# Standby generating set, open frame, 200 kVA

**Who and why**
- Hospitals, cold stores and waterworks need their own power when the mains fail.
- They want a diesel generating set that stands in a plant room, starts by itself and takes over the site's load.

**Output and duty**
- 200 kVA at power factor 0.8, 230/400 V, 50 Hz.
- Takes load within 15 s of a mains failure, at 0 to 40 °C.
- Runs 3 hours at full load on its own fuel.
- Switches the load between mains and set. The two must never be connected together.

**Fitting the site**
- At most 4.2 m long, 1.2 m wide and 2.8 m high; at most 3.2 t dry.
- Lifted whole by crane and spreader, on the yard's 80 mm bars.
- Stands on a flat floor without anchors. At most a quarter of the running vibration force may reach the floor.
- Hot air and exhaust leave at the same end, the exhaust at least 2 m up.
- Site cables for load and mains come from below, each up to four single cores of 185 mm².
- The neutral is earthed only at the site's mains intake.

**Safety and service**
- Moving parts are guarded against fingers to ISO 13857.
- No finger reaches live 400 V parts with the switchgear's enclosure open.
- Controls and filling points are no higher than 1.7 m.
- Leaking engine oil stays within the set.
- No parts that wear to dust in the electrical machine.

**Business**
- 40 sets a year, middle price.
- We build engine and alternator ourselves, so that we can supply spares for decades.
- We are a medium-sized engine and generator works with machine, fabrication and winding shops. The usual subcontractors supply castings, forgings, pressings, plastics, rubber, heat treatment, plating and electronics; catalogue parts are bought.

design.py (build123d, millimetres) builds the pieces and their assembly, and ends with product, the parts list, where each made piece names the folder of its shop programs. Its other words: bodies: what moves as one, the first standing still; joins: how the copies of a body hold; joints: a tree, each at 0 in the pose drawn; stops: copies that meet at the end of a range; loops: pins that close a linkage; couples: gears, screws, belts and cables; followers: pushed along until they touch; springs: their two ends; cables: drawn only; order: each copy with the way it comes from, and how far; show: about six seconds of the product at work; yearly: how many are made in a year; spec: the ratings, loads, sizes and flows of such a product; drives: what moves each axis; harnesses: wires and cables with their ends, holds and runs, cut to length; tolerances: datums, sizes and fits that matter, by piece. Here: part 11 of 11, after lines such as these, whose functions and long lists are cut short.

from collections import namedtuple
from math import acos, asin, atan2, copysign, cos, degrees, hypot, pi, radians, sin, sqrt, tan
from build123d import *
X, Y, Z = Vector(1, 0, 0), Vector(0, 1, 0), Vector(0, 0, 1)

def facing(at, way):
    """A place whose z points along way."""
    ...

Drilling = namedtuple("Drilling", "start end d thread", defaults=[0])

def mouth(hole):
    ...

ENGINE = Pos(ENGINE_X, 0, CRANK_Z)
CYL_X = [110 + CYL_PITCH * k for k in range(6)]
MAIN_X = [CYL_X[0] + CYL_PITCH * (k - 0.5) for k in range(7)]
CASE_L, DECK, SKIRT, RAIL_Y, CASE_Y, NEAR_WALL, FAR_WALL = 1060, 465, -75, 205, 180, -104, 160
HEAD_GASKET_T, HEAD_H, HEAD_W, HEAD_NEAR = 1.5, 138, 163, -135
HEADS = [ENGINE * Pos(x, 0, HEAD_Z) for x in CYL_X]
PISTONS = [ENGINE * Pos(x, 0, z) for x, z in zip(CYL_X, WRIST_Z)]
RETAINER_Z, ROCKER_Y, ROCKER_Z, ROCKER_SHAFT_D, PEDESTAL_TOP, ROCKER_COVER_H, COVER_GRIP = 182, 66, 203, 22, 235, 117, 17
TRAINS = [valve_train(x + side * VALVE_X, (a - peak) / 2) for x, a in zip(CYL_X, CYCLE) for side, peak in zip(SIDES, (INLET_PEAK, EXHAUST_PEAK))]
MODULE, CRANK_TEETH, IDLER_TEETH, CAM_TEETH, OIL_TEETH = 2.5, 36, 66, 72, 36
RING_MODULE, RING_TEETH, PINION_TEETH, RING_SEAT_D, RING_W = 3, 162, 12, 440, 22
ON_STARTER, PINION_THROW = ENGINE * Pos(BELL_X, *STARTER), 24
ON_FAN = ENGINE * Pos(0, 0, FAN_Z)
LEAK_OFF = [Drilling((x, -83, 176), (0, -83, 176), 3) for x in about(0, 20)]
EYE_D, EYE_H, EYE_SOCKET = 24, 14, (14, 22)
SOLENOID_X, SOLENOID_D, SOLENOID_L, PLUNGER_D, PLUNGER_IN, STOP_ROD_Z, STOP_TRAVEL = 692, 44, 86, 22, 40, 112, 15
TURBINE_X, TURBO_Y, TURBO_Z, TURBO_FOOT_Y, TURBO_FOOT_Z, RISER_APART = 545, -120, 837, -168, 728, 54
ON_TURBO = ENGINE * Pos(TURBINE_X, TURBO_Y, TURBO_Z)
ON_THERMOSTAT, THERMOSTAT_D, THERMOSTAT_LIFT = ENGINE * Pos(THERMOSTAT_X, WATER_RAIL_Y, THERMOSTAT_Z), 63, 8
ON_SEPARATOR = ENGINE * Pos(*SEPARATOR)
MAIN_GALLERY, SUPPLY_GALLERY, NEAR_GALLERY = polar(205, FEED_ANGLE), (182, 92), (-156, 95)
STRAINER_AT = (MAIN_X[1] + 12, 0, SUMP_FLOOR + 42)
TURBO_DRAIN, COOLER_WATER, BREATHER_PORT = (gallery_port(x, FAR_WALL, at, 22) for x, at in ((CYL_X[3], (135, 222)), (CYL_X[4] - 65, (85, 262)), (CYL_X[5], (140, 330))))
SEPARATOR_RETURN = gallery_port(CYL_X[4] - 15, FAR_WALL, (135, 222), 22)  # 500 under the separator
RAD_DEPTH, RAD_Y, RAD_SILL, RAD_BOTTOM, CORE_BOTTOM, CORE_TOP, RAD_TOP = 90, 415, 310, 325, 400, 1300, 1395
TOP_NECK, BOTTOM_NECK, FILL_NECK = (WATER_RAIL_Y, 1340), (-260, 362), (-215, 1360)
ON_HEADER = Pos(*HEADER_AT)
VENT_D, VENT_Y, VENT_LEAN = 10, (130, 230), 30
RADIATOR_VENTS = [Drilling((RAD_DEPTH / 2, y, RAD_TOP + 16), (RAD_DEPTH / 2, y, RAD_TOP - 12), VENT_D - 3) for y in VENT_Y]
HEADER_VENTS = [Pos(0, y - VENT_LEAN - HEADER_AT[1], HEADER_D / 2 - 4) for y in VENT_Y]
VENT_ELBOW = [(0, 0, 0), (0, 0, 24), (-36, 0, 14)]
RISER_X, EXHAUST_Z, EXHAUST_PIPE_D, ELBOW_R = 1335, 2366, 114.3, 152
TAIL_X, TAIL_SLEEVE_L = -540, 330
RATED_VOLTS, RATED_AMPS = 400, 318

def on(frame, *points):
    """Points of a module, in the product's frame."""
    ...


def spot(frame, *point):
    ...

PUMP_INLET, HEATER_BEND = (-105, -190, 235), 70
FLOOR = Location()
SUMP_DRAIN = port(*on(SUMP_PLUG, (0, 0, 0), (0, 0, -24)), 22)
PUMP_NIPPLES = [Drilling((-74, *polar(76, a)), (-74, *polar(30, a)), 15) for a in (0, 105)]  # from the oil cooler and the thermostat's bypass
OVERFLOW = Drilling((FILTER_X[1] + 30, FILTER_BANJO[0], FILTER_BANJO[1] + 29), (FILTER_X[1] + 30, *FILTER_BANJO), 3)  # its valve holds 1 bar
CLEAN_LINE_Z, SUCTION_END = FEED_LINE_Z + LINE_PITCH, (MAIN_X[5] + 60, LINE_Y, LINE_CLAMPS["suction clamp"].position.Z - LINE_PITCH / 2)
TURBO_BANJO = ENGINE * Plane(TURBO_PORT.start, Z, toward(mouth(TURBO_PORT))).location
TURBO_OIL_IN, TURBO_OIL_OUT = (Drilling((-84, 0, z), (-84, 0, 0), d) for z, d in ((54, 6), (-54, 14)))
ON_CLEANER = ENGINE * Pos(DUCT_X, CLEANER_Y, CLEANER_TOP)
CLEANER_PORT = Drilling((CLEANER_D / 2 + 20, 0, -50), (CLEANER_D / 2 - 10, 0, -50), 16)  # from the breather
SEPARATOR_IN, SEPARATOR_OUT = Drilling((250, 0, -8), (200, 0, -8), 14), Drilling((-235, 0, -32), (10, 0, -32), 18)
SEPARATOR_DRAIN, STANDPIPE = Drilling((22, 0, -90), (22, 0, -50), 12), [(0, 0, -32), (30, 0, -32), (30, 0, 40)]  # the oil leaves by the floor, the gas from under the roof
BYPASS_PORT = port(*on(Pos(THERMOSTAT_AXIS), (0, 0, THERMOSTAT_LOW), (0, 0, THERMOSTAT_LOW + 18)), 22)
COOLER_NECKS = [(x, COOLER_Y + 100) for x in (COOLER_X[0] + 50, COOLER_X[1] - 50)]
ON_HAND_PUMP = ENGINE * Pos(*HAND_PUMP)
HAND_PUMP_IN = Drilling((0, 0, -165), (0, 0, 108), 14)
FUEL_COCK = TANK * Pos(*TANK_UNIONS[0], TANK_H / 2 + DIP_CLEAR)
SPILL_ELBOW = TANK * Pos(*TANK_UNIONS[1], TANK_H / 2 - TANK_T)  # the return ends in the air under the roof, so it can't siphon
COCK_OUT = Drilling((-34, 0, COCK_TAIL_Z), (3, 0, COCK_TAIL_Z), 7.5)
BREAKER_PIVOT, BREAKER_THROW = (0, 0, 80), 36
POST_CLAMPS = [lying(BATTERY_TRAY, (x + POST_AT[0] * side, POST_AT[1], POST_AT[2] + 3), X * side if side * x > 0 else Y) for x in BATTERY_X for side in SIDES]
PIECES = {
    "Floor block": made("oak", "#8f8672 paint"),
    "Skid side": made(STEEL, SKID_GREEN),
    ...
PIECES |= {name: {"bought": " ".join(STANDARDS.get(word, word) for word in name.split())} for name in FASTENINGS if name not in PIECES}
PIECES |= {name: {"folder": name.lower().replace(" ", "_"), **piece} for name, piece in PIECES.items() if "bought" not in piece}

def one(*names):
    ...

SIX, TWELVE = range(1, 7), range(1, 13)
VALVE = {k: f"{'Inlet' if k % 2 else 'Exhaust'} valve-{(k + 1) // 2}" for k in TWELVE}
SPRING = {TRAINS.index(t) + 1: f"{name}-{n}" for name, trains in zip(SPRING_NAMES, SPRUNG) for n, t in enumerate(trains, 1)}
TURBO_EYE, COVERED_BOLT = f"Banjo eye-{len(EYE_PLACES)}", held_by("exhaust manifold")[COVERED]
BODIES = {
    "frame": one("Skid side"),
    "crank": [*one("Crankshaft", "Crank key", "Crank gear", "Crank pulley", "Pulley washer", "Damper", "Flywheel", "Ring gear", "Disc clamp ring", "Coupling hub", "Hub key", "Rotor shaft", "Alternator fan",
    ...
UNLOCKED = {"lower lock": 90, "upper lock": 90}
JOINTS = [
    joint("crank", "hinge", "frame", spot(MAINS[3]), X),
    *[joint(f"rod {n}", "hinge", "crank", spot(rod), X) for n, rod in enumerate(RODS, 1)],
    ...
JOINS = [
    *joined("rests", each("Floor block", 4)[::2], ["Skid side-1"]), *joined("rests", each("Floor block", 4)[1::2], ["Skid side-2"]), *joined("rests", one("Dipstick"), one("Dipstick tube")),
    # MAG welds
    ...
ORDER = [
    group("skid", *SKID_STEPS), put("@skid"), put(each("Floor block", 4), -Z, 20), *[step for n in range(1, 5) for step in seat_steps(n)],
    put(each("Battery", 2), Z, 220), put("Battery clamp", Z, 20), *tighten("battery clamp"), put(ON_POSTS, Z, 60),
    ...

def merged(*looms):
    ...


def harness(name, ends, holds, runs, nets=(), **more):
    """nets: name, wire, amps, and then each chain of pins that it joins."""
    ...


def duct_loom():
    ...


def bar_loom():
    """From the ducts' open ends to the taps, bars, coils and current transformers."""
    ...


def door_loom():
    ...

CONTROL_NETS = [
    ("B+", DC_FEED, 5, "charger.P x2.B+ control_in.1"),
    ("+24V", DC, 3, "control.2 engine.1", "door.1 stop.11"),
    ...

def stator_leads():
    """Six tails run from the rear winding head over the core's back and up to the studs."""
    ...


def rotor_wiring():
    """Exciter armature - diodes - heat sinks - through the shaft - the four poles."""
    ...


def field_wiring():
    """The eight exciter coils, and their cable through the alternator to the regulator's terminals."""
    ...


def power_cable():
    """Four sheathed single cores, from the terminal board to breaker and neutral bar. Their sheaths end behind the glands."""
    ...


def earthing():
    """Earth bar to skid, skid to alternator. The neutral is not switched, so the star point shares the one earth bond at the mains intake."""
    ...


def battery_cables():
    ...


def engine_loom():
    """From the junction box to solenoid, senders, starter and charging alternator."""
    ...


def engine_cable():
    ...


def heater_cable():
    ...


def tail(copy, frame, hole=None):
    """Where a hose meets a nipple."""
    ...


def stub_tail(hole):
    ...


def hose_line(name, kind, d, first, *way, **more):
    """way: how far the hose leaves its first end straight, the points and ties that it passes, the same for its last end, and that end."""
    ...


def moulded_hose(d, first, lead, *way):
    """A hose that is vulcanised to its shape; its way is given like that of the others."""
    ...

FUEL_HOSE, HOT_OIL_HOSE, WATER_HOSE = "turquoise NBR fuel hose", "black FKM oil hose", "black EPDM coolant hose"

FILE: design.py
LEAK_TAILS = [[tail(f"Injector-{n}", head, hole) for hole in LEAK_OFF] for n, head in enumerate(HEADS, 1)]
COOLER_TAILS = [tail("Oil cooler", ENGINE * Pos(*at, 142)) for at in COOLER_NECKS]
ELBOW_TAIL = Drilling(*VENT_ELBOW[:0:-1], VENT_D)
HOSES = [
    # Fuel: tank - cock - the engine's suction line; the filters' overflow and the injectors' leak-off go back to the tank
    hose_line("Fuel suction", FUEL_HOSE, 13, tail("Fuel cock", FUEL_COCK, COCK_OUT), 78, (2414, 195, 1430), "suction_high", "suction_low",
              (2414, 62, 1130), (2400, 5, 985), (1790, 62, 975), (1633, 50, 912), "suction", (1633, -200, 905), (1560, -200, 865), 50, tail("Fuel suction line", ENGINE * facing(SUCTION_END, X))),
    hose_line("Fuel overflow", FUEL_HOSE, 7, tail("Filter head", ENGINE, OVERFLOW), 45, (612, -140, 1285), (615, -83, 1275), 35, LEAK_TAILS[0][0]),
    *[hose_line(f"Leak-off {n}", FUEL_HOSE, 7, a[1], 20, 20, b[0], after="Injector-1") for n, (a, b) in enumerate(zip(LEAK_TAILS, LEAK_TAILS[1:]), 1)],
    hose_line("Fuel spill", FUEL_HOSE, 12, LEAK_TAILS[-1][1], 118, (1633, 16, 1110), "spill", (1633, 16, 945), (1790, 38, 995), (2400, -20, 990), (2414, 40, 1140),
              "spill_low", "spill_high", (2414, 160, 1403), 74, tail("Vent elbow-3", SPILL_ELBOW, ELBOW_TAIL)),
    # Oil
    hose_line("Turbo oil", HOT_OIL_HOSE, 8, {**tail(TURBO_EYE, TURBO_BANJO * facing((EYE_SOCKET[0], 0, EYE_H / 2), X)), "after": "Oil cap-1"}, 46, (1298, 196, 885), (1150, 215, 960), (1042, 258, 1040), "plenum", (1042, 258, 1290), (1021, -45, 1510), 44,
              tail("Turbine housing", ON_TURBO, TURBO_OIL_IN)),
    # Coolant
    *[hose_line(f"Vent {n}", WATER_HOSE, 12, tail("Radiator top tank", FLOOR, hole), 40, (135, hole.start[1] - VENT_LEAN / 2, 1610), 45,
                tail(f"Vent elbow-{n}", ON_HEADER * vent, ELBOW_TAIL)) for n, (hole, vent) in enumerate(zip(RADIATOR_VENTS, HEADER_VENTS), 1)],
]

MOULDED_HOSES = [
    moulded_hose(20, stub_tail(SUMP_DRAIN), 55, 50, tail("Drain pump", ON_HAND_PUMP, HAND_PUMP_IN)),  # sump to drain pump
    moulded_hose(20, tail("Turbine housing", ON_TURBO, TURBO_OIL_OUT), 55, (1082, 0, 1308), (1090, 268, 1300), (1110, 275, 1150), (1150, 268, 900), 72, stub_tail(TURBO_DRAIN)),  # oil from the turbocharger
    moulded_hose(22, stub_tail(BREATHER_PORT), 95, (1660, 320, 1150), 80, tail("Breather separator", ON_SEPARATOR, SEPARATOR_IN)),  # crankcase gas
    moulded_hose(24, tail("Breather separator", ON_SEPARATOR, SEPARATOR_OUT), 70, 70, tail("Air cleaner", ON_CLEANER, CLEANER_PORT)),
    moulded_hose(20, tail("Breather separator", ON_SEPARATOR, SEPARATOR_DRAIN), 120, *on(ENGINE, (SEPARATOR_RETURN.start[0], 270, 400)), 70, stub_tail(SEPARATOR_RETURN)),  # its oil, back to the crankcase
    moulded_hose(24, stub_tail(COOLER_WATER), 95, 50, COOLER_TAILS[1]),  # coolant through the oil cooler
    moulded_hose(24, COOLER_TAILS[0], 50, *on(ENGINE, (335, 225, 270), (295, 198, 395), (110, 198, 395), (-74, 198, 395)), 20, tail("Water pump", ON_FAN, PUMP_NIPPLES[0])),
    moulded_hose(24, stub_tail(BYPASS_PORT), 58, 45, tail("Water pump", ON_FAN, PUMP_NIPPLES[1])),  # the thermostat's bypass
]
HARNESSES = [stator_leads(), rotor_wiring(), field_wiring(), power_cable(), earthing(), battery_cables(), engine_loom(), engine_cable(), heater_cable(),
             harness("Control", *merged(duct_loom(), bar_loom(), door_loom()), CONTROL_NETS, after="@panel"), *HOSES]

# ---- Motion
LOOPS = [{"between": [f"rod {n}", f"piston {n}"], "at": spot(PISTONS[n - 1]), "axis": list(X)} for n in SIX]
COUPLES = [
    *[{"follows": follows, "drive": drive, "ratio": -ratio, "between": gears} for follows, drive, ratio, *gears in (
        ("idler", "crank", CRANK_TEETH / IDLER_TEETH, "Idler gear-1", "Crank gear-1"), ("camshaft", "idler", IDLER_TEETH / CAM_TEETH, "Cam gear-1", "Idler gear-1"),
        ("injection pump", "idler", IDLER_TEETH / CAM_TEETH, "Cam gear-2", "Idler gear-1"), ("oil pump", "camshaft", CAM_TEETH / OIL_TEETH, "Oil pump gear-1", "Cam gear-1"))],
    *[{"follows": name.lower(), "drive": "crank", "between": one(f"{name} pulley", "Crank pulley"), "belt": f"{belt} belt-1"}
      for name, belt in (("Fan", "Fan"), ("Jockey", "Fan"), ("Dynamo", "Dynamo"))],
]
FOLLOWERS = [{"joint": f"{name} {k}", "between": between, "toward": -1} for k in TWELVE for name, *between in (
    ("tappet", f"Tappet-{k}", "Camshaft-1"), ("rocker", f"Adjusting screw-{k}", f"Push rod-{k}"), ("valve", VALVE[k], f"Rocker-{k}"))]
SPRINGS = [{"copy": SPRING[k], "from": ["frame", spot(t.seat, 0, 0, HEAD_H)], "to": [f"valve {k}", spot(t.valve, 0, 0, RETAINER_Z)]} for k, t in enumerate(TRAINS, 1)]
STOPS = [{"joint": name, "at": at, "between": one(*between)} for name, at, *between in (
    ("thermostat", 0, "Thermostat valve", "Thermostat"), ("fuel stop", STOP_TRAVEL, "Stop plunger", "Stop solenoid"))]
RATED_RPM, RATED_TORQUE = 1500, 1240
DRIVES = [
    {"joint": "crank", "by": one("Cylinder liner", "Piston"), "rated": RATED_TORQUE, "peak": 1.1 * RATED_TORQUE, "speed": 6 * RATED_RPM, "brake": False},
    {"joint": "starter", "by": one("Starter", "Starter shaft"), "rated": 30, "peak": 90, "speed": 10000, "brake": False},
    {"joint": "pinion", "by": one("Starter shaft", "Starter pinion"), "rated": 80, "peak": 250, "speed": 400, "brake": False},
    {"joint": "fuel stop", "by": one("Stop solenoid", "Stop plunger"), "rated": 60, "peak": 60, "speed": 150, "brake": False},
]
SHOW = [
    {"move": {"isolator": 90, "selector": -45, "fuel stop": STOP_TRAVEL, **UNLOCKED}, "seconds": 0.5},
    {"move": {"pinion": PINION_THROW}, "seconds": 0.3},
    {"move": {"crank": 120, "starter": -120 * RING_TEETH / PINION_TEETH}, "seconds": 0.7},
    {"move": {"pinion": 0}, "seconds": 0.3},
    {"move": {"crank": 1080, "turbo": 3600, "thermostat": THERMOSTAT_LIFT, "door": 120}, "seconds": 2.4, "steady": True},
    {"move": {"crank": 1800, "turbo": 6300, "breaker": BREAKER_THROW}, "seconds": 1.8, "steady": True},
]
SPEC = {
    "size": [3776, 1050, 2486],
    "grams": 2800000,
    "volts": RATED_VOLTS, "amps": RATED_AMPS, "hz": 50, "ka": 36, "watts": 176000, "watts_lost": 14000, "cooling": "IC01", "ip": 21, "hot": {"Coolant heater-1": 60},
    "mates": [[f"{piece}-1", *face] for piece, *face in (
        ("Flywheel housing", "SAE housing 1"), ("Drive end housing", "SAE adaptor 1"), ("Flywheel", "SAE flywheel 14"), ("Coupling disc", "SAE disc 14"),
        ("DIN rail", "DIN rail"), ("Control breaker", "DIN foot"), ("Cabinet door", "cutout 96"), ("Cabinet door", "22 mm hole"), ("Cabinet floor", "gland hole M63"),
        ("Gland M63", "gland M63"), ("Terminal stud", "stud M12"), ("Lug 185 M12", "lug M12"), ("Battery", "battery post +"), ("Plus clamp", "post clamp +", spot(POST_CLAMPS[1], 0, 0, 1), list(-Z)))],
    "flows": [
        {"of": "air", "bar": 1.2, "in": spot(ON_CLEANER, 0, 0, -380), "out": spot(ENGINE, CYL_X[2], 0, DECK - 30), "bore": 6},
        {"of": "exhaust gas", "bar": 1, "in": spot(ENGINE, CYL_X[1], 0, DECK - 30), "out": [TAIL_X + 20, TURBO_Y, EXHAUST_Z], "bore": 6},
        {"of": "water", "bar": 0.7, "in": spot(ENGINE, *PUMP_INLET[:2], PUMP_INLET[2] + 10), "out": [RAD_DEPTH / 2, *TOP_NECK], "open": {"thermostat": THERMOSTAT_LIFT}, "bore": 6},
        {"of": "oil", "bar": 4.5, "in": spot(ENGINE, *STRAINER_AT[:2], STRAINER_AT[2] - 10), "out": spot(ENGINE, MAIN_X[3], *MAIN_GALLERY), "bore": 12},
        {"of": "diesel", "bar": 0.1, "in": spot(FUEL_COCK, 0, 0, -100), "out": spot(FUEL_COCK * mouth(COCK_OUT), 0, 0, -5), "open": {"fuel cock": 0}, "shut": {"fuel cock": 90}, "bore": 6},
    ],
    "loads": [{"joint": "crank", "newton_metres": RATED_TORQUE}, {"in": "Cylinder liner-1", "bar": 130}, {"in": "Header shell-1", "bar": 0.7}],
}
# Plate and housings are clocked true to their shafts and bolted, and their dowel holes are then reamed through both pieces
REAMED_TOGETHER = [["Timing plate", "Cylinder block"], ["Pump drive housing", "Timing plate"], ["Flywheel housing", "Cylinder block"]]

product = {
    "name": "Open skid diesel generator set, 220 kVA",
    "yearly": 40,
    "pieces": PIECES,
    "bodies": BODIES,
    "joins": JOINS,
    "joints": JOINTS,
    "stops": STOPS,
    "loops": LOOPS,
    "couples": COUPLES,
    "followers": FOLLOWERS,
    "springs": SPRINGS,
    "drives": DRIVES,
    "order": ORDER,
    "harnesses": HARNESSES,
    "cables": MOULDED_HOSES,
    "tolerances": {"together": REAMED_TOGETHER},
    "show": SHOW,
    "spec": SPEC,
}
